**Kick-off: hand-launched reconnaissance drone**

Forestry and search crews want to see over the next ridge without calling out a helicopter. They work from tracks and clearings with no runway. We will build them a small electric fixed-wing aircraft that one person throws by hand, 2,000 a year.

**Flying.** It carries up to 0.25 kg of cameras and video gear. The operator needs live video ahead and to at least 80° on each side, and still pictures of the ground straight below. It must fly for 0.6 hours on a charge. The crews' chargers are for 14.8 V packs, so that is the supply.

**Throwing and landing.** Take-off mass must stay under 4 kg, the limit of the EU's C2 class. It must still fly at 12 m/s, or nobody can throw it. It lands on rough grass. Reckon with 3 g in the air and 10 g on landing.

**Size.** Assembled, it must fit a trailer shelf of 2.0 by 1.5 m. Taken apart, no piece may be longer than 1.4 m, so that it also goes in an estate car. One person should rig it in ten minutes with ordinary hand tools.

**Weather.** It works outdoors from 0 to 40 °C. A shower on the way home must not leave water standing in it.

**Safety.** Whoever picks it up must be able to make the propeller dead from outside. A fault in the camera gear must not take away the controls.

**Cost.** Crews will break airframes, so spares must be cheap: no more than 200 euros to us for a complete airframe without its electrics.

Processes and suppliers are open. Please come back with a layout, the load cases and an honest list of what still needs testing.

# The design

**What the throw, the flight and the grass ask**

At 4 kg the wing must lift 39 N at 12 m/s. I count on a lift coefficient of 1.2, so it needs 39 / (0.5 × 1.225 × 12² × 1.2) = 0.37 m². I plan on 3.0 kg but load the structure for 3.4 kg: at 3 g that is 100 N, or 50 N a side. In a 10 g landing a tail of 0.25 kg pulls down with 25 N at the end of a long lever, and a battery of 0.86 kg pushes forward with 84 N. I estimate 180 W in cruise, so 0.6 hours takes 108 Wh.

**Keeping the propeller out of the picture**

A propeller in the nose would turn in front of the camera and meet the grass first. A flying wing with its propeller behind has no tail to trim it, so I would count on a lift coefficient of only 0.8. It would need 0.56 m², a mean chord of 0.28 m at the full 2 m span: half as much wing again.

I choose a pod with the propeller behind it, and a tail on two booms 492 mm apart. The 330 mm propeller clears each boom by 246 - 6 - 165 = 75 mm. Its axis is 166 mm above the belly, so a tip passes 1 mm above level ground. A rigid propeller would strike at the first bump; these blades fold aft once the motor is braked.

The wing spans 1,800 mm. Its chord is 245 mm out to the booms and tapers to 198 mm, which gives 0.41 m² and 11.4 m/s at 4 kg. The length limit leaves room for a tail arm of about 750 mm between quarter chords, so a tailplane of 0.071 m² gives a tail volume of 0.57.

**A wing that parts in the middle**

A one-piece wing breaks the 1.4 m limit. A centre section with two tips needs two sets of joints; one joint in the middle needs one. Each panel has a 14 × 12 mm carbon spar 705 mm long and a shorter sleeve behind it. Ground tubes of 11.8 × 10 mm slide inside them.

At the joint I count on the main joiner alone: 50 N × 0.43 m = 21.5 N m on a section modulus of 78 mm³, or 275 MPa. That is about half of what good carbon tube bears. The joiners are glued into the right panel, which makes it 1.2 m long, the longest piece. Four M5 nylon bolts hold the wing to the pod.

**Booms that lock on their own axis**

A cross pin would need a hole through boom and socket, and the boom would have to be turned to find it. Instead each 12 mm carbon boom slides into an aluminium socket, and an M3 screw along its axis draws it against a plug. Half the tail's landing load, 12.5 N at 554 mm from the socket's mouth, gives 6.9 N m on 88 mm³: 79 MPa. The lead's 5 mm hole lies 26 mm behind the mouth at mid-height, where this load hardly strains it; a sideways one would, and is still to be worked out. The elevator's lead runs inside the right boom past the propeller.

**Foam outside, plywood inside**

Laminated shells are stiffer, but take hours of handwork each. At 2,000 a year and 200 euros an airframe, moulded bead foam wins. It asks for draft, 2° on most deep walls, and parting lines that clear every pocket. Wing and tailplane are hollow and ribbed, with a flush 2 mm skin die-cut from foam sheet; the hollows also take servos and leads.

Foam can't take point loads, so battery, wing and motor hang on a frame of 3 and 6 mm birch plywood. It is cut by laser, which needs no tool, and locates itself by tabs. A 6 mm bulkhead stands against the battery's front face, between it and the probe. Boom ribs, tail brackets and horns are moulded in glass-filled nylon, since they are small, loaded and used in pairs or more. Sockets, plugs and motor mount are aluminium.

**Drive and energy**

The pack holds 14.8 V × 10 Ah = 148 Wh, so 0.6 hours of cruise use 73% of it. Full throttle takes 600 W, about 40 A. With 80% reaching the shaft at 8,250 rpm (864 rad/s), the torque is 0.56 N m, against 0.55 lasting and 0.7 peak from a 35 mm outrunner. Direct drive therefore works without a gearbox, but full throttle is for launch and climb only. The 25 N of thrust goes through an aluminium cross into the firewall, then through two cheeks to the rear bulkhead. Air enters behind the camera, passes the speed controller and leaves through the motor.

**Three surfaces, one linkage**

Ailerons and elevator share one wedge section, horn, pushrod and 20 g servo. At 25 m/s (383 Pa) and full throw, with a hinge coefficient of 0.3, a surface needs 383 × 0.022 m² × 0.049 m × 0.3 = 0.12 N m. The servo stalls at 0.41 N m; the linkage raises that by 22.9/16 to 0.59, and I allow a third, 0.2 N m, for lasting load. The hinge is tape, with a second tape folded into the gap so that the pushrod can't shift the surface.

**Two cameras**

The video camera pans on a 13 g servo in the hatch. Side-on at 25 m/s, its lens makes 383 Pa × 20 × 14 mm × 28 mm = 0.003 N m, against 0.06 lasting. The still camera looks through a polycarbonate window in the belly, which is also its door.

**Who loses power first**

Four branches leave the power board, each fused on its own: motor, servos, avionics and video. A shorted pan servo or still camera would pull down the 5 V of whatever shares it, so neither shares it with flight servos or autopilot. The pan servo has a 1 A converter of its own on the video branch, and the still camera runs on the video transmitter's 5 V output. With the pan servo stalled at an assumed 0.6 A, and 80% passing the converters, that branch draws (3 + 1.5 + (2 + 3) / 0.8) / 12 = 0.9 A, so its fuse is 2 A. The motor's supply passes a plug in the left flank, about 210 mm ahead of the blades. Pull it, and the motor has no supply while the controls stay alive. Each wing panel plugs into the pod through one keyed connector, with 10 ways on the left and 6 on the right, so they can't be swapped.

**Building and rigging**

The frame is wired while it is open, and the pod halves close over it. Servos and leads go into the wing before its skin. The motor comes off from outside, with slack in its leads to bring the plugs out through the firewall. To rig it, join the panels, plug in and bolt down the wing, push in and lock the booms, join the elevator's lead, strap in the battery and plug it in, close the hatch and insert the arming plug last.

**Against the brief**

- Mass under 4 kg: met on estimate. The plan is 3.0 kg, but the pieces with wiring look nearer 3.4 kg; to be weighed.
- Flight at 12 m/s: 11.4 m/s by calculation at 4 kg; to be tested.
- Shelf: met, 1,800 × 1,345 mm. Longest piece: met, 1.2 m.
- Payload 0.25 kg: missed. 0.17 kg is fitted; the other 0.08 kg must sit near the centre of mass and has no seat. The frame needs a tray for it. Its place is still to be worked out: it must clear the leads under the wing and be within reach with the wing off. The balance is then to be tested, as the battery can't slide to trim.
- View: met, 90° to each side, and straight down.
- 0.6 hours at 14.8 V: not shown yet. The estimated cruise leaves 40 Wh, from which the climb and the pack's loss of capacity near 0 °C must come; both are to be worked out, then flown.
- 3 g and 10 g: spar joint and booms have margin; the whole airframe is to be tested, also in landings on rough grass.
- 0 to 40 °C: to be tested. With all three flight servos stalled at an assumed 1.65 A each, their converter must give 4.95 A, barely under its rated 5 A; that current is still to be measured, and the board needs a larger converter if it is higher or 40 °C lowers the rating. The pod's drain holes also let some cooling air out before it reaches the motor.
- Shower: the hollows of wing and tail are vented and drain, the tail's at both ends. The pod's floor ribs dam up the water, so each bay between them has a 6 mm hole on the seam, where the mould can shape it, and the skid is pierced to match. The belly window has a hole behind the picture. With the wings level these empty the pod; lying on one wing tip, it keeps up to 4 mm at its low side until it is lifted. It rests like that after every landing, so this need is missed: pod floor, skid and window need holes at both sides too, and each wing panel two near its tip, one on either side of the foam web that carries on from the spar. The air inlet is open and the electronics are unsealed; to be tested.
- Propeller dead from outside: met.
- Camera fault: met for the supply, not yet for the signals. Both cameras, the pan servo and the transmitter hang on the video branch behind its 2 A fuse, and none of them shares a converter with the controls. But the still camera's trigger and the pan servo's pulses come from the autopilot, and no guard against a fault voltage on those lines is shown; each needs a series resistor or an isolator. A short in each is still to be tried.
- Ten-minute rigging: to be tested.
- 200 euros: not costed, which must be done before release. Moulded foam, untooled plywood, one skin and one bracket for both sides, and the shared linkage serve it.

Two risks remain that a handbook can't carry alone. The pack has no protection board, so it must never be left plugged in. In case it is, the power board has a switch that cuts off every branch at 4 × 3 V = 12 V, but only while the autopilot reports the aircraft still and the motor locked. Without that report it can't open, so a sagging voltage alone can't cut the power in flight. Opening it silences the autopilot too, so once open it latches until the pack is unplugged; to be tested. The propeller follows the thrower's hand, so the motor must start only after release. The autopilot blocks it until 0.5 s after it has measured the start of the throw. I count on a throw over 1.2 m to 10 m/s, which takes 2 × 1.2 / 10 = 0.24 s. That leaves 0.26 s, or 2.6 m of flight, between release and start, and costs 0.5 × 9.81 × 0.26² = 0.33 m of height even without lift. At 3.4 kg it stalls at 10.5 m/s, so it sinks further until the motor has brought it up to speed; that height has yet to be calculated. The delay has to be tested, and so does whether a stumble can pass for a throw.

The model that follows lacks the payload tray, the added drain holes and the guards on the two signal lines. That holds up its release, and so do the costing and the tests of throw lock and pack switch.

design.py (build123d, millimetres) builds the pieces and their assembly, and ends with product, the parts list, where each made piece names the folder of its shop programs. Its other words: bodies: what moves as one, the first standing still; joins: how the copies of a body hold; joints: a tree, each at 0 in the pose drawn; stops: copies that meet at the end of a range; loops: pins that close a linkage; cables: drawn only; order: each copy with the way it comes from, and how far; show: about six seconds of the product at work; slings: cloth or cord fast to two bodies; yearly: how many are made in a year; spec: the ratings, loads, sizes and flows of such a product; drives: what moves each axis; tools: tool points with their payload; balances: it walks, flies, swims or balances. Part 1 of 3:

FILE: design.py
"""Hand-launched twin-boom camera aircraft. x forward from the wing's leading edge, y to the left, z up from the belly."""

import functools
import math
from bisect import bisect
from itertools import accumulate

from build123d import *


UP = (Align.CENTER, Align.CENTER, Align.MIN)
DOWN = (Align.CENTER, Align.CENTER, Align.MAX)
SIDES = (1, -1)  # left, right
DRAFT = 2  # foam mouldings
SEAM_DRAFT = 2.5  # where a foam skin leaves its seam
PLASTIC_DRAFT = 1
LEAST_DRAFT = 0.6  # in bores and on seats
GLUE = 0.1  # bond line
M3_CLEAR = 3.4
M3_CLOSE = 3.2
PILOT_D = 1.75  # for 2.2 tapping screws

# Pod: x, half width, belly, top, fullness above and below the widest line
POD_ROWS = [
    (-309, 30, 107, 199, 5, 3.5),
    (-303, 34, 96, 203, 5, 3.5),
    (-273, 44, 66, 203, 5, 3.5),
    (-228, 54, 35, 200, 5, 4),
    (-163, 60, 12, 196, 5, 4),
    (-73, 62, 0, 190, 5, 4),
    (26, 62, -1, 183, 4.5, 4),
    (96, 63, -1, 181, 3.6, 4),
    (176, 64, 2, 179, 3.2, 3.6),
    (246, 60, 8, 170, 3, 3),
    (296, 49, 18, 153, 2.8, 2.7),
    (330, 32, 35, 127, 2.4, 2.4),
    (345, 18, 50, 104, 2.2, 2.2),
    (352, 5, 66, 82, 2, 2),
]
POD_WALL, FLOOR_T = 5, 7
ROOM_X = (-281, 335)
RAMP = ((-246, 167), (-276, 207))  # the hump that rises behind the wing
MOTOR_WAY, MOTOR_WAY_Z = 44, (124, 188)
FRAME_PADS = [(-110, 52), (-20, 52), (100, 52), (212, 54), (204, 101), (-30, 146)]
FRAME_PAD_D = 16
WELL_WALL, WELL_BOSS = 4, 16  # round the wells in the left flank, and from the side frame into the pod's wall
FLOOR_RIB_X, FLOOR_RIB = (-140, -80, -10, 170), (4, 41)  # thickness and top: they pass a landing on to the side frames
FLOOR_DRAIN_X, FLOOR_DRAIN_D = (-147, -87, -17, 21, 123, 177), 6  # on the seam, one for each bay between the ribs and the window's blocks
SKID_X, SKID_W, SKID_T = (135, -58), 56, 0.8  # its flat part
SKID_CORNER = 16  # at its front
SKID_R, SKID_SWEEP = 450, 15  # behind that it follows the belly up, past the 11 degrees at which the tail touches
PORT_X, PORT = 72, (52, 43)  # the belly camera looks out, and goes in, here
WINDOW, WINDOW_Z = (84, 46, 3), 1  # it lies just inside the skid's face, so that it scoops no soil
WINDOW_CORNER, WINDOW_PLAY = 14, 0.3
WINDOW_BLOCK = (16, 54)
WINDOW_SCREW_X = (PORT[0] + WINDOW_BLOCK[0]) / 2
WINDOW_DRAIN_X = 4 - PORT[0] / 2  # from the window's middle: behind the picture

# Hatch: its edge runs level, then sweeps up
SEAM_Z = 116
SEAM_BEND_X, SEAM_R = 165, 75
HATCH_GAP = 0.6
PEG_X = (172, 236)  # pegs locate it in the side frames
PEG_L, PEG_DEEP = 10, 4
PEG_LEAD, PEG_TAPER = 6, 25  # its tip finds the notch from 2.5 aside
PEG_SHOULDER, PEG_PLAY = (20, 9), 0.3  # it bears on the frame's inner face
MAGNET_X, MAGNET_D, MAGNET_T = 321, 10, 3  # a pair holds the hatch's nose down
INLET_X, INLET_W, INLET_TOP = (250, 272), 32, 155  # cooling air enters behind the camera's pedestal, and leaves through the motor
BAND_X, BAND_LEAN = 180, 9
BAND_W, BAND_T = 6, 1.5  # as stretched from 300 to 530 round: it pulls 25 N a side

# Probe and aerial
PROBE_AT, PROBE_DROOP = (351, 0, 65), 19
PROBE_D, PROBE_OUT = 3, 63
PROBE_IN = 36  # to the ends of its barbs
PROBE_BARB_Y = 2.2
PROBE_SLEEVE_D, PROBE_SLEEVE_L = 8, 22
PROBE_BORE, PROBE_CHAMFER = 3.1, 1
AERIAL_AT, AERIAL_RAKE = (54, 0, 182), 34
AERIAL_L, AERIAL_D = 124, 1.6
AERIAL_CAP = (3, 5)  # guards the wire's end
AERIAL_FOOT = (6, 22)  # diameter, length

# Wing: flat-bottomed, straight out to the booms, then tapering at the trailing edge
SPAN = 1800
WING_Z = 167  # its underside
ROOT_CHORD, TIP_CHORD = 245, 198
TAPER_Y = 265
THICKNESS, CREST = 0.118, 0.3  # shares of the chord
FLAT_FROM, STRAIGHT_FROM = 0.07, 0.7  # where underside and top stop curving, as shares of the chord
NOSE_Z = 7
EDGE_T = 3  # trailing edges
SWEEP = math.degrees(math.atan2(ROOT_CHORD - TIP_CHORD, SPAN / 2 - TAPER_Y))  # of the trailing edge
WING_WALL, SKIN_T = 3.5, 2
SKIN_X, SKIN_Y = -18, (46, 889)
SKIN_EDGE = 55  # from the trailing edge
LEDGE = 5  # that the skin is glued on
RIB_Y, RIB_T = (150, 291, 385, 590, 702, 795), 4
SPAR_X, SPAR_Z = -58, 13
SPAR_D, SPAR_L = 14, 705
SLEEVE_X, SLEEVE_Z = -145, 10.2
SLEEVE_D, SLEEVE_L = 14, 264
TUBE_WALL = 1  # all carbon tubes
JOINER_D, JOINER_BORE = 11.8, 10  # ground to slide in the 12 bore of spar and sleeve
MAIN_JOINER_L, REAR_JOINER_L = 600, 500  # the longer one enters first
LEAD_X, LEAD_Z = -104, 8  # servo leads pass the ribs here
LEAD_Y, LEAD_WAY = (15, 410), (9, 12)  # their groove's ends and section
TAIL_WAY_X, TAIL_WAY = -159, (6, 8)  # the elevator lead's groove behind the sleeve, in the right panel
VENT, VENT_AT = (14, 18), (-108, 212)  # lets the hollows breathe and drain
RIB_VENT, RIB_VENT_DEEP = 14, 6  # a notch under the skin, in each rib that would shut a hollow off
CONNECTOR = (9, 30, 4)
TAIL_PLUG_AT = (-241, -222)  # the elevator lead's connector, under the trailing edge beside the right boom
PLUG_BAY = (24, 54)  # beside each servo: finger and thumb reach its connector
GPS, GPS_AT = (36, 36, 12), (-132, 338)  # face up in the left panel, far from the main leads, the magnets and the radios
GPS_FLOOR, GPS_PLUG = 8, 14  # its pocket's floor, and the room for its plug
BOLT_X, BOLT_Y = (-37, -178), 25
BUSH_D, BUSH_H = 11, 13
BUSH_BORE = 6  # M5, with room for the foam's shrinkage
BUSH_FLANGE, BUSH_T = 20, 2

# Control surfaces: one wedge section and one linkage serve all three
SURFACE_CHORD = 49
HINGE_T, HINGE_GAP = 13, 0.4  # the gap is filled by the lining's fold, so a pull on the horn can't shift the surface
END_GAP = 1.5
NOSE_LAND = 0.5
THROW, BEVEL = 20, 26
WEDGE = (HINGE_T - EDGE_T) / SURFACE_CHORD
AILERON_Y = 500  # the horn's station
AILERON_IN, AILERON_OUT = 120, 330  # the reach to each side of it
TAPE_W, TAPE_T = 22, 0.3
LINING_W, LINING_T = 16, HINGE_GAP / 2  # a second tape, folded into the bevel and stuck to the first
TAPE_L = AILERON_IN + AILERON_OUT - 2

# Linkage, from the hinge line
LINK_L = 63  # to the servo's output
ARM_R, ARM_T = 16, 1.6
PIN_D, PIN_L = 1.5, 5
HORN_PIN_X = -3
HORN_X, HORN_SCREW_Y = -19, 5.2
HORN_BASE, HORN_T = (20, 17), 1.6
HORN_HOLE = 2.4
HORN_PLATE, HORN_BOSS = (10, 17), 4.4
HORN_GRIP, HORN_SQUEEZE = 6, 0.5  # the plate's bosses, and how much thicker the foam is moulded
CLEVIS_L, CLEVIS_FORK = 19, 9
ROD_D, ROD_THREAD = 2, 10
ROD_IN = 7  # screwed into each clevis
PUSHROD_L = LINK_L - HORN_PIN_X - 2 * (CLEVIS_L - ROD_IN)

# Servos: the usual 23 x 12 case; the ears' underside is z = 0
SERVO_L, SERVO_W = 22.8, 12.2
SERVO_UP, SERVO_DOWN = 9.8, 16.8  # the flight servos' case, 23 x 12 x 26.6
PAN_SERVO = (6.8, 15.9)  # the same two heights of the smaller one
SERVO_AXIS = 6.1  # from the case's end
SERVO_EARS, SERVO_EAR_T = 32.3, 2.5
SERVO_HOLES = 27.8
SERVO_COLLAR, SERVO_TOP = 10.8, 15
SPLINE_D = 4.8
SERVO_MID = SERVO_AXIS - SERVO_L / 2
ARM_PLANE = SERVO_TOP - ARM_T / 2
SERVO_Z = SERVO_W / 2 - HINGE_T  # the output's axis, from the hinge line
PIN_Z = SERVO_Z - ARM_R

# Booms
BOOM_Y, BOOM_Z = 246, 164
BOOM_D = 12
BOOM_END = -840
SOCKET_X = (-266, -160)
SOCKET_D, SOCKET_WALL = 14, 0.9
SOCKET_MOUTH = 13  # countersunk to this
# A screw along the boom's axis draws its ferrule against the socket's plug: no part of the lock has to be turned to meet another
PLUG_FLANGE, PLUG_SPIGOT = 2, 4
FERRULE_HEAD, FERRULE_SPIGOT = 4, 14
FERRULE_THREAD, FERRULE_BORE = 9, 7  # M3 in front, bored out behind it
FERRULE_CHAMFER, END_CHAMFER = 1, 0.5
LOCK_WAY = 7  # the key reaches the screw through the fairing's nose
LOCK_X = SOCKET_X[1] + PLUG_FLANGE
SPIGOT_D = BOOM_D - 2 * TUBE_WALL - GLUE
PLUG_D = SOCKET_D - 2 * SOCKET_WALL - GLUE
BOOM_L = SOCKET_X[1] - PLUG_SPIGOT - FERRULE_HEAD - BOOM_END
BOOM_HOLE_X, BOOM_HOLE_D = -292, 5  # the elevator lead leaves the boom's inboard side here
TROUGH_END, TROUGH_WALL = -212, 2.2  # the boom rib's bed for the socket
RIB_WEB, RIB_BOSS = 2.4, 12  # its web, and the width of its eyes and flanges
RIB_TOP, RIB_FOOT = [(SPAR_X, 21.5), (SLEEVE_X, 19), (-196, 9.6)], SKIN_T + 0.4
RIB_WAY = (15, 8)  # passes a servo plug
NOTCH_X = -220  # the socket leaves through the trailing edge
FAIRING_ROWS = [(-256, 14, 14), (-215, 16, 18), (-175, 17, 23), (-146, 17, 25), (-128, 14, 21), (-118, 9, 13), (-114, 4, 5)]  # x, depth, half width

# Tail
TAIL_X = -768  # leading edge
TAIL_CHORD = 104  # from there to the hinge
TAIL_T, TAIL_NOSE = 16, 16  # a symmetric section, set parallel to the wing's underside
ELEVATOR_TILT = math.degrees(math.atan(WEDGE)) / 2  # lays the wedge evenly about the tailplane's middle plane
TAIL_TOP = BOOM_Z + TAIL_T / 2
ELEVATOR_HALF = (233, 212)  # at the hinge, at the trailing edge
BRACKET_X, BRACKET_L = -820, 100
BRACKET_WALL, BRACKET_H = 2, 16
SHELF = (58, 32)  # length, and reach from the boom
TAIL_HALF = BOOM_Y - BOOM_D / 2 - GLUE - BRACKET_WALL - GLUE
TAIL_SCREW_X, TAIL_SCREW_Y = 18, 20  # from the bracket's middle
TAIL_BOSS = 6.4
TAIL_LEAD_X = -35  # from the bracket's middle
TAIL_LEAD_W, TAIL_LEAD_DEEP = 8, 10
STIFFENER_X, STIFFENER_Z = -23, 7
STIFFENER_D, STIFFENER_L = 6, 466
TAIL_SKIN_X, TAIL_RIB_Y = (-87, -17), 140
DRAIN_D, DRAIN_IN = 8, 5  # rain leaves each hollow by a hole at either end, so far from its walls
FIN_ROWS = [(-2, 49, 12), (17, 42, 12), (40, 35, 7.5), (222, -24, 5), (226, -27, 3.6)]  # height over the boom, leading edge, thickness
FIN_EDGE_X, FIN_HEEL_Z = -113, 29

# Plywood frame
PLY, THICK_PLY = 3, 6
TAB_L, TAB_PLAY = 20, 0.2
FRAME_Y = 41  # inner faces of the side frames
FRAME_WINDOWS = [  # x from and to, z from and to
    (-166, -88, 62, 96), (-80, -20, 62, 92), (0, 84, 62, 88), (106, 190, 61, 97), (198, 250, 63, 92),
    (-184, -120, 128, 152), (-112, -76, 104, 136), (-68, -42, 122, 152), (0, 64, 126, 147),
]
DECK_Z, DECK_X = 53, (-158, 294)
DECK_TABS = (-120, -45, 45, 150, 220)
DECK_WINDOWS = [(-138, -78, 31), (-2, 50, 33), (100, 134, 33), (166, 206, 33), (213, 272, 21)]  # x from and to, half width
SADDLE_X, SADDLE_WINDOW = (-197, -18), (-163, -52, 34)
BLOCK_W, BLOCK_TAB = 26, 14
BULKHEADS = {"front": (93, 53, 138, (72, 112)), "wing": (-12, 53, 158, (76, 136)), "rear": (-196, 88, 158, (106, 142))}  # rear face, foot, top, tabs
BULKHEAD_TAB = 14
MOTOR_DECK_Z, MOTOR_DECK_END = 134, -256
CHEEK_Y = 21  # inner faces of the two cheeks that tie the firewall to the rear bulkhead
CHEEK_TABS = ((124, 146), (133, 166))  # z, in the bulkhead and in the firewall
CHEEK_TAB = 12
FIREWALL_X = -290
FIREWALL_W, FIREWALL_Z, FIREWALL_CORNER = 56, (115, 195), 12
LEAD_SLOT, LEAD_SLOT_Z = (26, 13), 135  # in the firewall: it passes the motor's three plugs, and cooling air
STOP_X, STOP, STOP_CORNER = 282, (90, 52), 14  # a bulkhead that covers the pack's whole face, between it and the probe
WING_NUT, MOTOR_NUT = (5, 8, 17, 1.2, 6.5), (3, 6, 10, 0.9, 4.2)  # tee nuts: thread, height, flange, sheet, barrel

# Propeller drive
MOTOR_Z = 166
MOTOR_D, MOTOR_L = 35, 48
MOTOR_SHAFT, SHAFT_OUT = 5, 17
MOTOR_BASE_T, BEARING_TUBE = 7, 11
AIR_HOLE_R, AIR_HOLE_D = 13, 5.6  # four in the base, between the screws
MOTOR_TURN = 45  # sets the cross's arms on the diagonals
STATOR_D, STATOR_L, STATOR_Z = 28, 26, 25.5
MOTOR_HOLES = [(9.5, 0), (-9.5, 0), (0, 12.5), (0, -12.5)]  # M3 pairs at 19 and 25, the standard of 35 mm motors
CROSS_T, CROSS_R, CROSS_W = 3, 22, 11
CSK_D = 6.8  # takes an ISO 10642 M3 head
MOTOR_X = FIREWALL_X - CROSS_T
ADAPTER_GAP, DRIVER_L = 1, 7
HUB_D, HUB_L = 22, 12
BLADE_PIN_R, BLADE_PIN_Z, BLADE_PIN_D = 19, 7, 3  # the blades fold aft about these pins for the belly landing
BLADE_ROOT, FORK_W, BLADE_FOLD = 8, 14, 90
BULLET, BULLET_AT = (5.6, 28), (-236, 99)  # the motor's plugs, mated; x and z
PHASE_Y = (-7, 0, 7)
SPINNER_L = 19
PROP_D, PROP_PITCH = 330, 165
PROP_BORE = 8
PROP_ANGLE = 29  # from upright
BLADE_ROWS = [  # radius, chord, thickness
    (25, 7.4, 6.6), (34, 11, 5.4), (50, 22, 4.3), (75, 29, 3.4), (110, 25, 2.5), (140, 17, 1.7), (158, 10, 1.2), (PROP_D / 2, 4, 0.8),
]

# Nose camera
PAN_X, PAN_Z = 290, 141
PAN_RANGE = 90  # to each side
PEDESTAL_D, PEDESTAL_T = 50, 2
PEDESTAL_BOSS = 5.5  # under it, for the servo's screws
PAN_HORN, PAN_HORN_T = (7, 24), 2.5
PAN_SCREW_Y = 8.5
CAMERA, LENS = (42, 36, 29), (20, 14)
CAMERA_UP, CAMERA_TILT = 32, 7  # its tilt axis over the yoke's underside, and how far it looks down
YOKE_W, YOKE_H = 26, 40
YOKE_T, YOKE_CORNER = 1.5, 7
YOKE_HOLE_D = 2.4  # clears M2
YOKE_ACCESS_D = 5  # reaches the servo horn's screw
CAMERA_LEAD_X, CAMERA_LEAD_D = 228, 12  # the hole passes the plug, and lets the lead slide as the camera pans

# Equipment
BATTERY, BATTERY_X = (168, 60, 46), 198
STRAP_X = (150, 222)
STRAP_W, STRAP_T = 20, 1.2
PAD = (30, 18, 2)
BOARD, BOARD_CORNER = (88, 62, 1.6), 3
BOARD_X, BOARD_HOLES = -108, (80, 54)
STANDOFF_L = 10
BOARD_Z = DECK_Z + STANDOFF_L
BOARD_PLUGS = {"battery": (30, 16), "esc": (-30, 16), "autopilot": (39, -6), "signals": (26, -25), "pan": (11, -25), "wing": (-12, -25), "video": (-38, -18)}
AUTOPILOT, AUTOPILOT_X = (44, 66, 15), -36
AUTOPILOT_SOCKETS = {"power": (-15, -7, 10), "signals": (-15, -23, 10), "esc": (-15, 8, 6), "receiver": (-15, 22, 7),  # x, y, width
                     "telemetry": (15, -24, 9), "trigger": (15, -2, 6), "airspeed": (15, 9, 7), "gps": (15, 22, 9)}
ESC, ESC_X = (66, 32, 11), -222
AIRSPEED, AIRSPEED_SOCKET = (26, 20, 8), (-8, 0, 7)
AIRSPEED_AT, AIRSPEED_BARB_Y = (-26, 72), 4  # y and z on the battery stop's front face, under the hatch
SOCKET_AT = (16, 119)  # battery socket: y and z on the front bulkhead
XT60, XT60_PITCH, XT60_SCREWS = (16, 8.4), 7.2, 25  # XT60E panel socket
LINK_AT, LINK_WELL = (-141.6, 112), (40, 18)  # the motor's arming link: x and z on the left side frame
SINK_AT, SINK_WELL = (40, 106), (46, 26)  # the video transmitter's fins stand in the airstream on the left flank
TRANSMITTER, SINK, SINK_SCREWS = (44, 24, 9), (24, 20, 20), 35
WING_PLUG_AT, WING_PLUG, WING_PLUG_PITCH = (-96, 150), (28, 8), 3  # x and z on the side frames, just under the saddle's window
WING_PLUG_WAYS = {"left": 10, "right": 6}  # they can't be swapped
STILL_CAMERA, STILL_LENS = (42, 40, 24), (19, 16)
CLIP, CLIP_AT = (12, 5.5, 3.5), (77, 140.5)  # base, width and height inside; x and z on the side frames, where they hold the hatch's leads
RADIO_X, RADIO_Z = -48, 106
RADIOS = {"Telemetry radio": (-1, (44, 24, 10)), "Receiver": (1, (40, 22, 9))}  # side, size


def place(origin, x=(1, 0, 0), z=(0, 0, 1)):
    return Plane(origin, x_dir=x, z_dir=z).location


def station(y):
    """A plane across the span: its x is the aircraft's x, its y the aircraft's z, and it faces right."""
    return Plane.XZ.offset(-y)


def between(a, b):
    return (a + b) / 2


# ---------------------------------------------------------------- lofted bodies


def even(rows, count):
    """Rows at even steps, on curves that pass through the given ones and never overshoot."""
    steps = [math.hypot(b[0] - a[0], max(abs(v - u) for u, v in zip(a[1:4], b[1:4]))) for a, b in zip(rows, rows[1:])]
    rates = [[(v - u) / h for u, v in zip(a, b)] for a, b, h in zip(rows, rows[1:], steps)]
    slopes = [rates[0], *([2 * p * q / (p + q) if p * q > 0 else 0 for p, q in zip(a, b)] for a, b in zip(rates, rates[1:])), rates[-1]]
    out = []
    for i in range(count):
        s, k = i * sum(steps) / (count - 1), 0
        while k < len(steps) - 1 and s > steps[k]:
            s, k = s - steps[k], k + 1
        t, h = s / steps[k], steps[k]
        out.append([(1 + 2 * t) * (1 - t) ** 2 * a + t * (1 - t) ** 2 * h * p + t * t * (3 - 2 * t) * b + t * t * (t - 1) * h * q
                    for a, b, p, q in zip(rows[k], rows[k + 1], slopes[k], slopes[k + 1])])
    return out


def flank(x, half, z0, z1, n_top, n_bottom, seam=0):
    """Half of a section, from the lower seam round the left side to the upper one; it leaves both at the draft."""
    mid, high, lean, spans = between(z0, z1), (z1 - z0) / 2, math.tan(math.radians(SEAM_DRAFT)), 16
    fine = []
    for k in range(401):
        turn = math.pi * (k / 400 - 0.5)
        power = 2 / (n_top if turn > 0 else n_bottom)
        y = (half - seam) * math.cos(turn) ** power if 0 < k < 400 else 0
        fine.append(Vector(x, seam + y, mid + math.copysign(abs(math.sin(turn)) ** power, turn) * (high - y * lean)))
    run = [0, *accumulate((b - a).length for a, b in zip(fine, fine[1:]))]
    spots = [(bisect(run, s := run[-1] * k / spans) - 1, s) for k in range(1, spans)]
    points = [fine[0], *(fine[i] + (fine[i + 1] - fine[i]) * ((s - run[i]) / (run[i + 1] - run[i])) for i, s in spots), fine[-1]]
    ways = [Vector(0, way, lean).normalized() * (run[-1] / spans) for way in SIDES]
    return Edge.make_spline(points, ways, parameters=list(range(spans + 1)), scale=False)


def hull(rows, whole=False, seam=0):
    """The solid through those sections: its left half, or the whole of it."""
    edges = [flank(*row, seam) for row in rows]
    return Solid.make_loft([Wire([e, e.mirror(Plane.XZ) if whole else Edge.make_line(e @ 1, e @ 0)]) for e in edges])


def pod_rows(wall=0, x=(-math.inf, math.inf), floor=None):
    """The pod's sections between two stations, set in by a wall, which may be thicker at the floor."""
    fine = even(POD_ROWS, 200)
    rows = []
    for before, row, after in zip([fine[0], *fine], fine, [*fine[1:], fine[-1]]):
        thick = [t * math.hypot(1, (after[i] - before[i]) / (after[0] - before[0])) for i, t in enumerate((wall, floor or wall, wall), 1)]
        if x[0] <= row[0] <= x[1]:
            rows.append((row[0], row[1] - thick[0], row[2] + thick[1], row[3] - thick[2], *row[4:]))
    return even(rows, 16 + len(rows) // 8)


# ---------------------------------------------------------------- pod and hatch


def above_seam(shift=0, rise=0):
    """All that lies on the hatch's side of its seam."""
    with BuildPart() as region:
        with BuildSketch(station(0)):
            with BuildLine():
                foot, top = Vector(SEAM_BEND_X + shift, SEAM_Z + rise), Vector(SEAM_BEND_X - SEAM_R + shift, SEAM_Z + SEAM_R + rise)
                RadiusArc(foot, top, SEAM_R)
                Polyline(top, (top.X, 300), (450, 300), (450, foot.Y), foot)
            make_face()
        extrude(amount=150, both=True)
    return region.part


def probe_place():
    return Pos(*PROBE_AT) * Rot(0, 90 + PROBE_DROOP, 0)


def aerial_place():
    return Pos(*AERIAL_AT) * Rot(0, -AERIAL_RAKE, 0)


def from_side_frame(outline, reach=25):
    """A drafted boss or well that stands on the left side frame and reaches outward; the outline's x and y are the aircraft's x and z."""
    with BuildPart() as boss:
        extrude(station(FRAME_Y + PLY) * outline, amount=-reach, taper=-DRAFT)
    return boss.part


def wells(wall=0):
    """Outlines of the wells for the arming link and the transmitter's fins."""
    with BuildSketch() as outlines:
        for at, (length, height) in ((LINK_AT, LINK_WELL), (SINK_AT, SINK_WELL)):
            with Locations(at):
                RectangleRounded(length + 2 * wall, height + 2 * wall, 5 + wall)
    return outlines.faces()


def skid_line(lift):
    """The skid's underside from the side, so much further in: straight, then an arc."""
    with BuildLine() as line:
        Line((SKID_X[0], lift), (SKID_X[1], lift))
        CenterArc((SKID_X[1], SKID_R), SKID_R - lift, -90, -SKID_SWEEP)
    return line.line


def under_skid(lift):
    with BuildPart() as region:
        with BuildSketch(station(0)):
            with BuildLine():
                arc = CenterArc((SKID_X[1], SKID_R), SKID_R - lift, -90, -2 * SKID_SWEEP)
                Polyline(arc @ 1, ((arc @ 1).X, -20), (400, -20), (400, lift), arc @ 0)
            make_face()
        extrude(amount=100, both=True)
    return region.part


def window_outline(play=0):
    with BuildSketch() as outline:
        RectangleRounded(WINDOW[0] + 2 * play, WINDOW[1] + 2 * play, WINDOW_CORNER + play)
    return outline.sketch


def stop_outline(play=0):
    """Its x and y are the aircraft's y and z, from the deck."""
    with BuildSketch() as outline:
        with Locations((0, STOP[1] / 2)):
            RectangleRounded(STOP[0] + 2 * play, STOP[1] + 2 * play, STOP_CORNER + play)
    return outline.sketch


SKID_HEEL = (SKID_X[1] - SKID_R * math.sin(math.radians(SKID_SWEEP)), SKID_R * (1 - math.cos(math.radians(SKID_SWEEP))))
WINDOW_TOP = WINDOW_Z + WINDOW[2]
WINDOW_SCREWS = [(PORT_X + side * WINDOW_SCREW_X, 0) for side in SIDES]


@functools.cache
def pod_skin():
    """The left half's outside, with the seat for the skid."""
    with BuildPart() as skin:
        add(hull(pod_rows()))
        add(under_skid(SKID_T), mode=Mode.SUBTRACT)
    return skin.part


@functools.cache
def pod_hollows():
    """All that the mould's core takes out of the left half."""
    with BuildPart() as hollows:
        add(hull(pod_rows(POD_WALL, ROOM_X, FLOOR_T), seam=-1))
        with BuildSketch(station(FRAME_Y + PLY)):  # pads that the side frame is glued to
            with Locations(*FRAME_PADS):
                Circle(FRAME_PAD_D / 2)
        extrude(amount=-25, taper=-DRAFT, mode=Mode.SUBTRACT)
        add([from_side_frame(outline, WELL_BOSS) for outline in wells(WELL_WALL)], mode=Mode.SUBTRACT)
        with BuildSketch(station(-2)):  # floor ribs
            with Locations(*[(x, 0) for x in FLOOR_RIB_X]):
                Rectangle(FLOOR_RIB[0], 2 * FLOOR_RIB[1])
        extrude(amount=-70, taper=-DRAFT, mode=Mode.SUBTRACT)
        with BuildSketch(station(-2)):  # beds of the window's blocks
            with Locations(*WINDOW_SCREWS):
                Rectangle(WINDOW_BLOCK[0] + 8, 2 * (WINDOW_TOP + THICK_PLY + 4))
        extrude(amount=-70, taper=-DRAFT, mode=Mode.SUBTRACT)
        with Locations((MAGNET_X + 3, 0, SEAM_Z)):  # the magnet's ledge
            Box(MAGNET_D + 14, 100, 2 * (MAGNET_T + 4), mode=Mode.SUBTRACT)
        with BuildSketch(station(STOP[0] / 2 - 5)):  # rib that takes the battery stop's edge
            with Locations((STOP_X + THICK_PLY / 2, DECK_Z + STOP[1] / 2)):
                RectangleRounded(THICK_PLY + 8, STOP[1] - 10, 3)
        extrude(amount=-20, taper=-DRAFT, mode=Mode.SUBTRACT)
        extrude(Plane.YZ.offset(STOP_X - GLUE) * Pos(0, DECK_Z) * stop_outline(GLUE), amount=THICK_PLY + 2 * GLUE)
        with BuildSketch(station(0)):  # the hump's front wall
            Polygon(*RAMP, *[(x - 10, z) for x, z in RAMP[::-1]], align=None)
        extrude(amount=80, both=True, mode=Mode.SUBTRACT)
        with BuildSketch(station(0)):  # wing seat
            with BuildLine():
                nose = Bezier((-FLAT_FROM * ROOT_CHORD + 1, WING_Z), (-7, WING_Z), (0.8, WING_Z + 1), (1, WING_Z + NOSE_Z))
                Polyline(nose @ 1, (3, 220), (RAMP[1][0], 220), RAMP[1], RAMP[0], nose @ 0)
            make_face()
        extrude(amount=80, both=True)
        add(above_seam())
        with BuildSketch(Plane.YZ.offset(FIREWALL_X)):  # way to the motor
            with Locations((0, between(*MOTOR_WAY_Z))):
                RectangleRounded(MOTOR_WAY, MOTOR_WAY_Z[1] - MOTOR_WAY_Z[0], 7)
        extrude(amount=-30)
        with BuildSketch(Plane.YZ.offset(FIREWALL_X + 1)):  # room for the cheeks
            with Locations((0, between(*FIREWALL_Z))):
                RectangleRounded(2 * (CHEEK_Y + PLY + 1), FIREWALL_Z[1] - FIREWALL_Z[0] - 10, 4)
        extrude(amount=18)
        with BuildSketch(Plane.YZ.offset(FIREWALL_X - GLUE)):  # the firewall's groove
            with Locations((0, between(*FIREWALL_Z))):
                RectangleRounded(FIREWALL_W + 2 * GLUE, FIREWALL_Z[1] - FIREWALL_Z[0] + 2 * GLUE, FIREWALL_CORNER)
        extrude(amount=THICK_PLY + 2 * GLUE)
        with Locations((PORT_X, 0, 0)):
            Box(*PORT, 40)
        with Locations(*[(x, 0, 0) for x in FLOOR_DRAIN_X]):
            Cylinder(FLOOR_DRAIN_D / 2, 40)
        extrude(Pos(PORT_X, 0, WINDOW_TOP + GLUE) * window_outline(WINDOW_PLAY), amount=-6)
        with Locations(*[(x, y, WINDOW_TOP - GLUE) for x, y in WINDOW_SCREWS]):
            Box(WINDOW_BLOCK[0] + 2 * GLUE, WINDOW_BLOCK[1] + 2 * GLUE, THICK_PLY + 2 * GLUE, align=UP)
            Cylinder(MOTOR_NUT[2] / 2 + 1, 20, align=UP)
        with Locations((MAGNET_X, 0, SEAM_Z)):
            Cylinder(MAGNET_D / 2 + GLUE, 2 * MAGNET_T)
        with Locations(probe_place()):
            Cylinder(PROBE_SLEEVE_D / 2 + GLUE, 70)
        with Locations(aerial_place()):
            Cylinder(AERIAL_FOOT[0] / 2 + GLUE, 50)
    return hollows.part


@functools.cache
def pod_shell():
    with BuildPart() as shell:
        add(pod_skin())
        add(pod_hollows(), mode=Mode.SUBTRACT)
    return shell.part


def make_pod_half_left():
    with BuildPart() as half:
        add(pod_shell())
        add([from_side_frame(outline) for outline in wells()], mode=Mode.SUBTRACT)
    return half.part


def make_pod_half_right():
    return mirror(pod_shell(), Plane.XZ)


@functools.cache
def pedestal_well():
    with BuildPart() as well:
        with BuildSketch(Plane.XY.offset(PAN_Z - PEDESTAL_T)):
            with Locations((PAN_X, 0)):
                Circle(PEDESTAL_D / 2 + 0.5)
        extrude(amount=40, taper=-2 * DRAFT)
    return well.part


def make_hatch():
    with BuildPart() as room:
        add(hull(pod_rows(POD_WALL, (60, ROOM_X[1])), whole=True))
        with BuildSketch(Plane.XY.offset(PAN_Z - PEDESTAL_T - POD_WALL)):  # foam round the pedestal's well
            with Locations((PAN_X + 15, 0)):
                SlotCenterToCenter(30, PEDESTAL_D + 12)
        extrude(amount=50, taper=-DRAFT, mode=Mode.SUBTRACT)
        with BuildSketch(Plane.XY.offset(SEAM_Z - 1)):  # gussets that carry the pegs
            with Locations(*[(x, side * (FRAME_Y + 11)) for x in PEG_X for side in SIDES]):
                RectangleRounded(PEG_SHOULDER[0] + 1, 24 + 2 * PEG_SHOULDER[1], 2)
        extrude(amount=70, taper=-DRAFT, mode=Mode.SUBTRACT)
        with BuildSketch(Plane.XY.offset(SEAM_Z - 1)):  # boss of the magnet
            with Locations((MAGNET_X + 10, 0)):
                SlotCenterToCenter(20, MAGNET_D + 8)
        extrude(amount=30, taper=-DRAFT, mode=Mode.SUBTRACT)
    with BuildPart() as hatch:
        add(hull(pod_rows(), whole=True))
        add(above_seam(HATCH_GAP), mode=Mode.INTERSECT)
        add(room.part, mode=Mode.SUBTRACT)
        for y, size in ((FRAME_Y + 2, (PEG_L, 13)), (FRAME_Y - PEG_PLAY - PEG_SHOULDER[1] / 2, PEG_SHOULDER)):  # pegs, and their shoulders
            for depth, taper in ((PEG_DEEP, 0), (PEG_LEAD, PEG_TAPER)):
                with BuildSketch(Plane.XY.offset(SEAM_Z - PEG_DEEP * bool(taper))):
                    with Locations(*[(x, side * y) for x in PEG_X for side in SIDES]):
                        RectangleRounded(*size, 3.2)
                extrude(amount=-depth, taper=taper)
        with Locations((MAGNET_X, 0, SEAM_Z)):
            Cylinder(MAGNET_D / 2 + GLUE, 2 * MAGNET_T, mode=Mode.SUBTRACT)
        with BuildSketch(Plane.XY.offset(INLET_TOP)):  # air inlet
            with Locations((between(*INLET_X), 0)):
                RectangleRounded(INLET_X[1] - INLET_X[0], INLET_W, 3)
        extrude(amount=SEAM_Z - INLET_TOP, taper=-DRAFT, mode=Mode.SUBTRACT)
        add(pedestal_well(), mode=Mode.SUBTRACT)
        with BuildSketch(Plane.XY.offset(SEAM_Z + 4)):  # holes for the pan servo and the camera's lead
            with Locations((PAN_X + SERVO_MID, 0)):
                RectangleRounded(SERVO_EARS + 3, SERVO_W + 5, 4)
            with Locations((CAMERA_LEAD_X, 0)):
                Circle(CAMERA_LEAD_D / 2)
        extrude(amount=70, mode=Mode.SUBTRACT)
    return hatch.part


def make_hatch_band():
    reach = (BAND_X - 45, BAND_X + 45)
    with BuildPart() as band:
        add(hull(pod_rows(-BAND_T, reach), whole=True))
        with Locations(Location((BAND_X, 0, 90), (0, -BAND_LEAN, 0))):
            Box(BAND_W, 200, 260, mode=Mode.INTERSECT)
        add(hull(pod_rows(0.1, reach), whole=True), mode=Mode.SUBTRACT)  # stretched, so it presses into the foam
    return band.part


def make_belly_skid():
    with BuildPart() as skid:
        with BuildSketch(station(0)):
            with BuildLine():
                add([skid_line(0), skid_line(SKID_T)])
                Line((SKID_X[0], 0), (SKID_X[0], SKID_T))
                PolarLine(SKID_HEEL, SKID_T, 90 - SKID_SWEEP)
            make_face()
        extrude(amount=SKID_W / 2, both=True)
        with BuildSketch():
            with Locations((SKID_X[0], 0)):
                RectangleRounded(2 * SKID_R, SKID_W, SKID_CORNER, align=(Align.MAX, Align.CENTER))
            add(Pos(PORT_X, 0) * window_outline(WINDOW_PLAY), mode=Mode.SUBTRACT)
            with Locations(*[(x, 0) for x in FLOOR_DRAIN_X]):  # the foremost lies ahead of the skid
                Circle(FLOOR_DRAIN_D / 2, mode=Mode.SUBTRACT)
        extrude(amount=40, both=True, mode=Mode.INTERSECT)
    return skid.part


def make_camera_window():
    """Also the belly camera's door: it comes off with two screws."""
    with BuildPart() as window:
        extrude(window_outline(), amount=WINDOW[2])
        with Locations((WINDOW_DRAIN_X, 0, 0)):
            Cylinder(FLOOR_DRAIN_D / 2, 3 * WINDOW[2], mode=Mode.SUBTRACT)
        with Locations(*[Location((side * WINDOW_SCREW_X, 0, 0), (180, 0, 0)) for side in SIDES]):
            CounterSinkHole(M3_CLEAR / 2, CSK_D / 2, counter_sink_angle=90)
    return window.part


def make_probe_sleeve():
    with BuildPart() as sleeve:
        Cylinder(PROBE_SLEEVE_D / 2, PROBE_SLEEVE_L, align=DOWN)
        chamfer(sleeve.edges().filter_by(GeomType.CIRCLE), PROBE_CHAMFER)
        Hole(PROBE_BORE / 2)
    return sleeve.part


# ---------------------------------------------------------------- wing


def chord(y):
    return ROOT_CHORD - (ROOT_CHORD - TIP_CHORD) * max(y - TAPER_Y, 0) / (SPAN / 2 - TAPER_Y)


def aerofoil(c):
    """The section of chord c: leading edge at x = 0, flat underside on y = 0, and straight over the aileron."""
    slope = WEDGE * math.cos(math.radians(SWEEP))
    crest, straight = Vector(-CREST * c, THICKNESS * c), Vector(-STRAIGHT_FROM * c, EDGE_T + (1 - STRAIGHT_FROM) * c * slope)
    with BuildSketch() as section:
        with BuildLine():
            Bezier((0, NOSE_Z), (-0.3, 0.072 * c), (-0.12 * c, crest.Y), crest)
            Bezier(crest, crest - (0.13 * c, 0), straight + Vector(1, slope) * 0.14 * c, straight)
            Polyline(straight, (-c, EDGE_T), (-c, 0), (-FLAT_FROM * c, 0))
            Bezier((-FLAT_FROM * c, 0), (-0.03 * c, 0), (-0.2, 1.5), (0, NOSE_Z))
        make_face()
    return section.face()


def hinge_place(side):
    """An aileron's hinge line at its horn, on the wing's top face: x ahead, y along the hinge."""
    return Pos(-chord(AILERON_Y), side * AILERON_Y, 0) * Rot(0, 0, -side * SWEEP) * Pos(SURFACE_CHORD, 0, HINGE_T)


POCKET = (SERVO_EARS + 1.5, SERVO_DOWN + SERVO_TOP + 4.5)
POCKET_X, POCKET_END = LINK_L + SERVO_MID, ARM_PLANE + SERVO_DOWN + 1  # from the hinge line, and from the arm to the case's foot
CONNECTOR_Y = POCKET_END + PLUG_BAY[1] - CONNECTOR[1] / 2 - 4
CONNECTOR_SEAT = CONNECTOR[2] + 0.5


def servo_pocket(hand, margin=0):
    """Outline of a lying servo's pocket, from the hinge line; hand is the way that its output points."""
    with BuildSketch() as pocket:
        with Locations((POCKET_X, -hand * (POCKET_END - POCKET[1] / 2))):
            RectangleRounded(POCKET[0] + 2 * margin, POCKET[1] + 2 * margin, 1.5 + margin)
    return pocket.sketch


def servo_opening(hand):
    """The hole in the skin: the servo and its plug go in and come out through it."""
    with BuildSketch() as opening:
        add(servo_pocket(hand))
        with Locations((POCKET_X, -hand * (POCKET_END + PLUG_BAY[1] / 2 - 5))):
            RectangleRounded(PLUG_BAY[0], PLUG_BAY[1] + 10, 5)
    return opening.sketch


def connector_pad(hand):
    """The post that carries the socket of a servo's connector."""
    with BuildPart() as pad:
        with Locations((POCKET_X, -hand * (CONNECTOR_Y + 4), CONNECTOR_SEAT)):
            Box(CONNECTOR[0], CONNECTOR[1] / 2, 2 * TAIL_T, align=UP)
    return pad.part


def servo_room(hand, slot=LEAD_Z + 2):
    """The pocket, and the slot in its wall, so deep, for the servo's lead."""
    with BuildPart() as room:
        extrude(servo_pocket(hand), amount=SERVO_W)
        with Locations((POCKET_X, -hand * POCKET_END)):
            Box(CONNECTOR[0] + 3, 14, slot, align=UP)
    return room.part


def rib_vent(x, y):
    with BuildPart() as notch:
        with BuildSketch():
            with Locations((x, y)):
                Rectangle(RIB_VENT, RIB_VENT)
        extrude(amount=RIB_VENT_DEEP, taper=DRAFT)
    return notch.part


def wing_skin_outline(inset):
    """The lower skin's outline, set in all round."""
    y0, y1 = SKIN_Y[0] + inset, SKIN_Y[1] - inset
    with BuildSketch() as outline:
        Polygon((SKIN_X - inset, y0), (SKIN_X - inset, y1), *[(SKIN_EDGE - chord(y) + inset, y) for y in (y1, TAPER_Y, y0)], align=None)
        fillet(outline.vertices().filter_by(lambda v: v.Y != TAPER_Y), 4)
    return outline.sketch


def tube_channel(x, z, d, y0, y1):
    """A groove from the flat face, with a round bed for a glued tube."""
    with BuildPart() as channel:
        with BuildSketch(station(y0)):
            with Locations((x, z - 15)):
                SlotCenterToCenter(30, d + 2 * GLUE, rotation=90)
        extrude(amount=y0 - y1)
    return channel.part


def socket_bed(r, x0, x1):
    with BuildPart() as bed:
        with Locations(Location((between(x0, x1), 0, BOOM_Z - WING_Z), (0, 90, 0))):
            Cylinder(r, x1 - x0)
    return bed.part


TROUGH_R = SOCKET_D / 2 + GLUE / 2 + TROUGH_WALL
TROUGH_FRONT = LOCK_X + TROUGH_WALL
WING_STATIONS = (PLY, TAPER_Y, SPAN / 2)
BEDS = [(TROUGH_R + 0.3, TROUGH_END - 1, TROUGH_FRONT + 1), (SOCKET_D / 2 + GLUE, SOCKET_X[0], TROUGH_END)]
RIB_EYES = [(SPAR_X, SPAR_Z, SPAR_D / 2 + GLUE / 2), (SLEEVE_X, SLEEVE_Z, SLEEVE_D / 2 + GLUE / 2)]


def gps_pocket(margin=0):
    """Outline of the satellite receiver's pocket; the room for its plug lies inboard."""
    with BuildSketch() as pocket:
        with Locations((GPS_AT[0], GPS_AT[1] - GPS_PLUG / 2)):
            RectangleRounded(GPS[0] + 1 + 2 * margin, GPS[1] + GPS_PLUG + 1 + 2 * margin, 3 + margin)
    return pocket.sketch


def wing_sections(drop=0):
    return [station(y) * (Pos(0, -drop) * aerofoil(chord(y))) for y in WING_STATIONS]


@functools.cache
def wing_panel():
    """What both panels share, drawn for the left one."""
    hinge = hinge_place(1)
    on_underside = hinge * Pos(0, 0, -HINGE_T)
    with BuildPart() as bays:  # the hollows between the ribs
        with BuildSketch():
            add(wing_skin_outline(LEDGE))
            with Locations(*[(0, y) for y in RIB_Y]):
                Rectangle(2 * ROOT_CHORD, RIB_T, mode=Mode.SUBTRACT)
            with Locations((0, BOOM_Y)):  # the boom rib's bed
                Rectangle(2 * ROOT_CHORD, 2 * (RIB_BOSS + RIB_T), mode=Mode.SUBTRACT)
            with Locations((SPAR_X, 0)):
                Rectangle(RIB_T, SPAN, mode=Mode.SUBTRACT)
            with Locations((SLEEVE_X, 0)):
                Rectangle(RIB_T, 2 * BOOM_Y, mode=Mode.SUBTRACT)
            add(on_underside * servo_pocket(1, 5), mode=Mode.SUBTRACT)
        extrude(amount=32, taper=DRAFT)
        loft(wing_sections(WING_WALL), ruled=True, mode=Mode.INTERSECT)
        add(on_underside * connector_pad(1), mode=Mode.SUBTRACT)
    with BuildPart() as panel:
        loft(wing_sections(), ruled=True)
        add(bays.part, mode=Mode.SUBTRACT)
        extrude(wing_skin_outline(-0.3), amount=SKIN_T, mode=Mode.SUBTRACT)
        add(tube_channel(SPAR_X, SPAR_Z, SPAR_D, 0, SPAR_L + 4), mode=Mode.SUBTRACT)
        add(tube_channel(SLEEVE_X, SLEEVE_Z, SLEEVE_D, 0, SLEEVE_L + 2), mode=Mode.SUBTRACT)
        add(rib_vent(SPAR_X, RIB_Y[-1]), mode=Mode.SUBTRACT)
        with BuildSketch(station(BOOM_Y)):  # the boom rib is glued in here along its whole back
            Polygon(*[(x, z + GLUE) for x, z in RIB_TOP], (RIB_TOP[-1][0] - 0.5, -1), (SPAR_X, -1), align=None)
            for x, z, r in RIB_EYES:
                with Locations((x, z - 15)):
                    SlotCenterToCenter(30, 2 * (r + TROUGH_WALL + GLUE), rotation=90)
        extrude(amount=RIB_BOSS + 0.3, both=True, mode=Mode.SUBTRACT)
        with Locations((LEAD_X, between(*LEAD_Y), 0)):
            Box(LEAD_WAY[0], LEAD_Y[1] - LEAD_Y[0], LEAD_WAY[1], align=UP, mode=Mode.SUBTRACT)
        with BuildSketch():  # the leads turn down into the pod here
            with Locations((LEAD_X, between(SKIN_Y[0], PLY))):
                RectangleRounded(60, 32, 5)
        extrude(amount=20, taper=DRAFT, mode=Mode.SUBTRACT)
        add(on_underside * servo_room(1), mode=Mode.SUBTRACT)
        with BuildSketch(Plane(hinge) * station(-AILERON_IN - END_GAP).location):  # the aileron's bay
            Polygon(hinge_wall(4), hinge_wall(-HINGE_T - 1), (-60, -HINGE_T - 1), (-60, 4), align=None)
        extrude(amount=-(AILERON_IN + AILERON_OUT + 2 * END_GAP), mode=Mode.SUBTRACT)
        with Locations((0, BOOM_Y, 0)):
            add([socket_bed(*bed) for bed in BEDS], mode=Mode.SUBTRACT)
        with Locations((NOTCH_X - 20, BOOM_Y, 0)):
            Box(40, SOCKET_D + 0.6, 40, mode=Mode.SUBTRACT)
        with Locations(*[(x, BOLT_Y) for x in BOLT_X]):
            Cylinder(BUSH_D / 2 + GLUE, 60, mode=Mode.SUBTRACT)
        with BuildSketch(Plane.XY.offset(BUSH_H - BUSH_T)):
            with Locations(*[(x, BOLT_Y) for x in BOLT_X]):
                Circle(BUSH_FLANGE / 2 + 0.8)
        extrude(amount=20, taper=-DRAFT, mode=Mode.SUBTRACT)
    return panel.part


def make_wing_panel_left():
    with BuildPart() as boss:  # hangs from the upper wall, and holds the satellite receiver's pocket
        extrude(Pos(0, 0, GPS_FLOOR - WING_WALL) * gps_pocket(WING_WALL), amount=20, taper=-DRAFT)
        loft(wing_sections(WING_WALL / 2), ruled=True, mode=Mode.INTERSECT)
    with BuildPart() as panel:
        add([wing_panel(), boss.part])
        extrude(Pos(0, 0, GPS_FLOOR) * gps_pocket(), amount=25, taper=-DRAFT, mode=Mode.SUBTRACT)
        with Locations((GPS_AT[0], GPS_AT[1] - (GPS[1] + GPS_PLUG) / 2, GPS_FLOOR)):  # its lead's hole
            Box(12, GPS_PLUG - 4, 2 * WING_WALL + 1, mode=Mode.SUBTRACT)
    return panel.part


def make_wing_panel_right():
    with BuildPart() as panel:
        add(mirror(wing_panel(), Plane.XZ, mode=Mode.PRIVATE))
        with BuildSketch():  # the elevator lead's groove, from its connector to the pod
            with Locations((TAIL_WAY_X, between(-LEAD_Y[0], TAIL_PLUG_AT[1]))):
                Rectangle(TAIL_WAY[0], -LEAD_Y[0] - TAIL_PLUG_AT[1])
        extrude(amount=TAIL_WAY[1], mode=Mode.SUBTRACT)
        with BuildSketch():
            with Locations((SKIN_EDGE - ROOT_CHORD, TAIL_PLUG_AT[1])):
                SlotOverall(52, TAIL_WAY[0])
        extrude(amount=SKIN_T + 3, mode=Mode.SUBTRACT)
    return panel.part


def make_wing_skin():
    """One blank serves both panels, turned over for the right one"""
    with BuildPart() as skin:
        with BuildSketch():
            add(wing_skin_outline(0))
            add(hinge_place(1) * Pos(0, 0, -HINGE_T) * servo_opening(1), mode=Mode.SUBTRACT)
            with Locations((SLEEVE_X + 12, BOOM_Y)):  # for the boom rib's trough and rear eye
                RectangleRounded(100, 2 * RIB_BOSS + 1, 5, align=(Align.MAX, Align.CENTER), mode=Mode.SUBTRACT)
            with Locations(VENT_AT):
                RectangleRounded(*VENT, 6, mode=Mode.SUBTRACT)
        extrude(amount=SKIN_T)
    return skin.part


def make_root_rib():
    with BuildPart() as rib:
        with BuildSketch():
            add(aerofoil(ROOT_CHORD))
            with Locations((SPAR_X, SPAR_Z)):
                Circle(SPAR_D / 2 + GLUE / 2, mode=Mode.SUBTRACT)
            with Locations((SLEEVE_X, SLEEVE_Z)):
                Circle(SLEEVE_D / 2 + GLUE / 2, mode=Mode.SUBTRACT)
        extrude(amount=PLY)
    return rib.part


def make_wing_bolt_bush():
    with BuildPart() as bush:
        with BuildSketch(Plane.XY.offset(BUSH_H - BUSH_T)):
            Circle(BUSH_D / 2)
        extrude(amount=BUSH_T - BUSH_H, taper=LEAST_DRAFT)
        with Locations((0, 0, BUSH_H)):
            Cylinder(BUSH_FLANGE / 2, BUSH_T, align=DOWN)
        with BuildSketch():
            Circle(BUSH_BORE / 2)
        extrude(amount=BUSH_H, taper=-LEAST_DRAFT, mode=Mode.SUBTRACT)
    return bush.part


def make_boom_rib():
    """Ties the boom's socket to spar and sleeve. Drawn lying on its flat side, with the wing's x and z as x and y"""
    axis, (heel, _) = BOOM_Z - WING_Z, RIB_TOP[-1]
    with BuildSketch() as outline:
        Polygon(*RIB_TOP, (heel, RIB_FOOT), (SPAR_X, RIB_FOOT), align=None)
    with BuildPart() as channel:  # between the flanges, which carry the boom's bending from the trough to both eyes
        with BuildSketch(Plane.XY.offset(RIB_WEB)):
            add(outline.sketch)
            offset(amount=-TROUGH_WALL, kind=Kind.INTERSECTION)
        extrude(amount=RIB_BOSS, taper=-PLASTIC_DRAFT)
        fillet(channel.edges().group_by(Axis.Z)[0], 0.8)
    with BuildPart() as rib:
        extrude(outline.sketch, amount=RIB_BOSS, taper=PLASTIC_DRAFT, dir=(0, 0, 1))
        add(channel.part, mode=Mode.SUBTRACT)
        with BuildSketch():
            with Locations((LEAD_X, LEAD_Z + 2)):
                SlotOverall(*RIB_WAY)
        extrude(amount=RIB_BOSS, mode=Mode.SUBTRACT)
        for x, z, r in RIB_EYES:
            with BuildSketch():
                with Locations((x, z)):
                    Circle(r + TROUGH_WALL)
            extrude(amount=RIB_BOSS, taper=PLASTIC_DRAFT)
        with Locations(Location((TROUGH_END, axis, 0), (0, 90, 0))):  # the trough; the socket stops against its front wall
            Cylinder(TROUGH_R, TROUGH_FRONT - TROUGH_END, align=UP)
            Cylinder(TROUGH_R - TROUGH_WALL, LOCK_X - TROUGH_END, align=UP, mode=Mode.SUBTRACT)
            Cylinder(LOCK_WAY / 2, TROUGH_FRONT - TROUGH_END, align=UP, mode=Mode.SUBTRACT)
        split(bisect_by=Plane.XY)
        for x, z, r in RIB_EYES:
            with BuildSketch():
                with Locations((x, z)):
                    Circle(r)
            extrude(amount=RIB_BOSS, taper=-LEAST_DRAFT, mode=Mode.SUBTRACT)
    return rib.part


def make_boom_socket():
    length = SOCKET_X[1] - SOCKET_X[0]
    with BuildPart() as socket:
        Cylinder(SOCKET_D / 2, length, align=DOWN)
        with Locations(Location(), Location((0, 0, -length), (180, 0, 0))):
            CounterSinkHole(SOCKET_D / 2 - SOCKET_WALL, SOCKET_MOUTH / 2, counter_sink_angle=90)
    return socket.part

def make_socket_plug():
    """Closes the socket's front end: the boom stops on it, and the lock screw bears on it."""
    with BuildPart() as plug:
        Cylinder(SOCKET_D / 2, PLUG_FLANGE, align=UP)
        Cylinder(PLUG_D / 2, PLUG_SPIGOT, align=DOWN)
        ends = plug.edges().filter_by(GeomType.CIRCLE).sort_by(Axis.Z)
        chamfer([ends[0], ends[-1]], END_CHAMFER)
        Hole(M3_CLEAR / 2)
    return plug.part


def make_boom_ferrule():
    with BuildPart() as ferrule:
        Cylinder(BOOM_D / 2, FERRULE_HEAD, align=DOWN)
        Cylinder(SPIGOT_D / 2, FERRULE_HEAD + FERRULE_SPIGOT, align=DOWN)
        ends = ferrule.edges().filter_by(GeomType.CIRCLE).sort_by(Axis.Z)
        chamfer([ends[0], ends[-1]], FERRULE_CHAMFER)
        Hole(3 / 2)  # M3
        with Locations((0, 0, -FERRULE_THREAD)):
            Cylinder(FERRULE_BORE / 2, FERRULE_SPIGOT, align=DOWN, mode=Mode.SUBTRACT)
    return ferrule.part


def make_boom_fairing():
    rows = even([(x, depth, -half, half, 2.2, 2.2) for x, depth, half in FAIRING_ROWS], 20)
    with BuildPart() as fairing:
        add(hull(rows).rotate(Axis.X, -90))
        for r, x0, x1 in (*BEDS, (LOCK_WAY / 2, LOCK_X, 0)):
            with BuildSketch(Plane.YZ.offset(x0)):
                with Locations((0, BOOM_Z - WING_Z + 5)):
                    SlotCenterToCenter(10, 2 * r, rotation=90)
            extrude(amount=x1 - x0, mode=Mode.SUBTRACT)
    return fairing.part


# ---------------------------------------------------------------- control surfaces: the hinge line is y, the flat face is z = -HINGE_T


def hinge_wall(z):
    """A point on the fixed face that a surface hangs on."""
    return Vector(HINGE_GAP / 2 + z * math.tan(math.radians(DRAFT)), z)


def hinge_bevel(z):
    """A point on the surface's bevelled nose."""
    return Vector(-HINGE_GAP / 2 + (z + NOSE_LAND) * math.tan(math.radians(BEVEL)), z)


def control_surface(outline):
    with BuildPart() as surface:
        with BuildSketch(station(0)):
            Polygon((-HINGE_GAP / 2, -HINGE_GAP / 2 * WEDGE), (-SURFACE_CHORD, EDGE_T - HINGE_T), (-SURFACE_CHORD, -HINGE_T),
                    hinge_bevel(-HINGE_T), hinge_bevel(-NOSE_LAND), align=None)
        extrude(amount=AILERON_OUT + 10, both=True)
        with BuildSketch():
            Polygon(*outline, align=None)
        extrude(amount=2 * HINGE_T, both=True, mode=Mode.INTERSECT)
        with BuildSketch(Plane.XY.offset(HORN_GRIP + HORN_SQUEEZE - HINGE_T)):  # seat of the horn's plate
            with Locations((HORN_X, 0)):
                RectangleRounded(HORN_PLATE[0] + 1, HORN_PLATE[1] + 1, 3)
        extrude(amount=HINGE_T, taper=-DRAFT, mode=Mode.SUBTRACT)
        with Locations(*[(HORN_X, side * HORN_SCREW_Y) for side in SIDES]):
            Cylinder(HORN_BOSS / 2 + GLUE, 3 * HINGE_T, mode=Mode.SUBTRACT)
    return surface.part


def make_aileron_left():
    return control_surface([(1, -AILERON_IN), (1, AILERON_OUT), (-SURFACE_CHORD - 1, AILERON_OUT), (-SURFACE_CHORD - 1, -AILERON_IN)])


def make_aileron_right():
    return mirror(make_aileron_left(), Plane.XZ)


def make_elevator():
    front, rear = ELEVATOR_HALF
    return control_surface([(0, -front), (0, front), (-SURFACE_CHORD - 1, rear), (-SURFACE_CHORD - 1, -rear)])


def make_hinge_tape():
    with BuildPart() as tape:
        Box(TAPE_W, TAPE_L, TAPE_T, align=UP)
    return tape.part


def make_hinge_lining():
    """Folded back to back in the gap; one leg lies on the fixed face and one on the bevel."""
    wall, bevel, ply = hinge_wall(-LINING_W / 2), hinge_bevel(-LINING_W / 2), Vector(LINING_T, 0)
    with BuildPart() as lining:
        with BuildSketch(station(0)):
            Polygon(wall, hinge_wall(HINGE_GAP / 2 * WEDGE), (-HINGE_GAP / 2, -HINGE_GAP / 2 * WEDGE), hinge_bevel(-NOSE_LAND), bevel,
                    bevel + ply, (-0.02, -NOSE_LAND - 0.1), wall - ply, align=None)
        extrude(amount=TAPE_L / 2, both=True)
    return lining.part


def make_control_horn():
    foot = -HINGE_T - HORN_T
    with BuildPart() as horn:
        with BuildSketch(Plane.XY.offset(foot)):
            with Locations((HORN_X, 0)):
                RectangleRounded(*HORN_BASE, 3)
                with Locations(*[(0, side * HORN_SCREW_Y) for side in SIDES]):
                    Circle(HORN_HOLE / 2, mode=Mode.SUBTRACT)
        extrude(amount=HORN_T)
        with BuildSketch(station(0)) as blade:
            with Locations((HORN_PIN_X, PIN_Z)):
                Circle(2.8)
            with Locations((HORN_X, foot + 0.4)):
                Rectangle(HORN_BASE[0] - 2, 0.8)
            make_hull()
            with Locations((HORN_X + HORN_BASE[0], -HINGE_T)):
                Rectangle(HORN_BASE[0], 2 * HORN_T, mode=Mode.SUBTRACT)
            with Locations((HORN_PIN_X, PIN_Z)):
                Circle(PIN_D / 2 + GLUE, mode=Mode.SUBTRACT)
        extrude(amount=ARM_T / 2, both=True)
    return horn.part


def make_horn_plate():
    holes = [(0, side * HORN_SCREW_Y) for side in SIDES]
    with BuildPart() as plate:
        with BuildSketch():
            RectangleRounded(*HORN_PLATE, 2.6)
        extrude(amount=HORN_T)
        with BuildSketch():
            with Locations(*holes):
                Circle(HORN_BOSS / 2)
        extrude(amount=-HORN_GRIP, taper=PLASTIC_DRAFT)
        with Locations(*holes):
            Cylinder(PILOT_D / 2, 3 * HORN_GRIP, mode=Mode.SUBTRACT)
    return plate.part


def make_pushrod():
    with BuildPart() as rod:
        Cylinder(ROD_D / 2, PUSHROD_L, align=UP)  # M2 at both ends
    return rod.part


# ---------------------------------------------------------------- tail

TAIL_SCREWS = [(BRACKET_X - TAIL_X + x * TAIL_SCREW_X, y * (BOOM_Y - TAIL_SCREW_Y)) for y in SIDES for x in SIDES]


# On the tailplane: the elevator's hinge line, and the like place from which its servo is set out, a pushrod's length from the horn
ELEVATOR_HINGE = Pos(-TAIL_CHORD, 0, between(TAIL_T, HINGE_T)) * Rot(0, ELEVATOR_TILT, 0)
HORN_PIN = (ELEVATOR_HINGE * Pos(HORN_PIN_X, 0, PIN_Z)).position
TAIL_BAY = Pos(HORN_PIN.X + math.sqrt((LINK_L - HORN_PIN_X) ** 2 - (HORN_PIN.Z - HINGE_T - PIN_Z) ** 2) - LINK_L, 0)
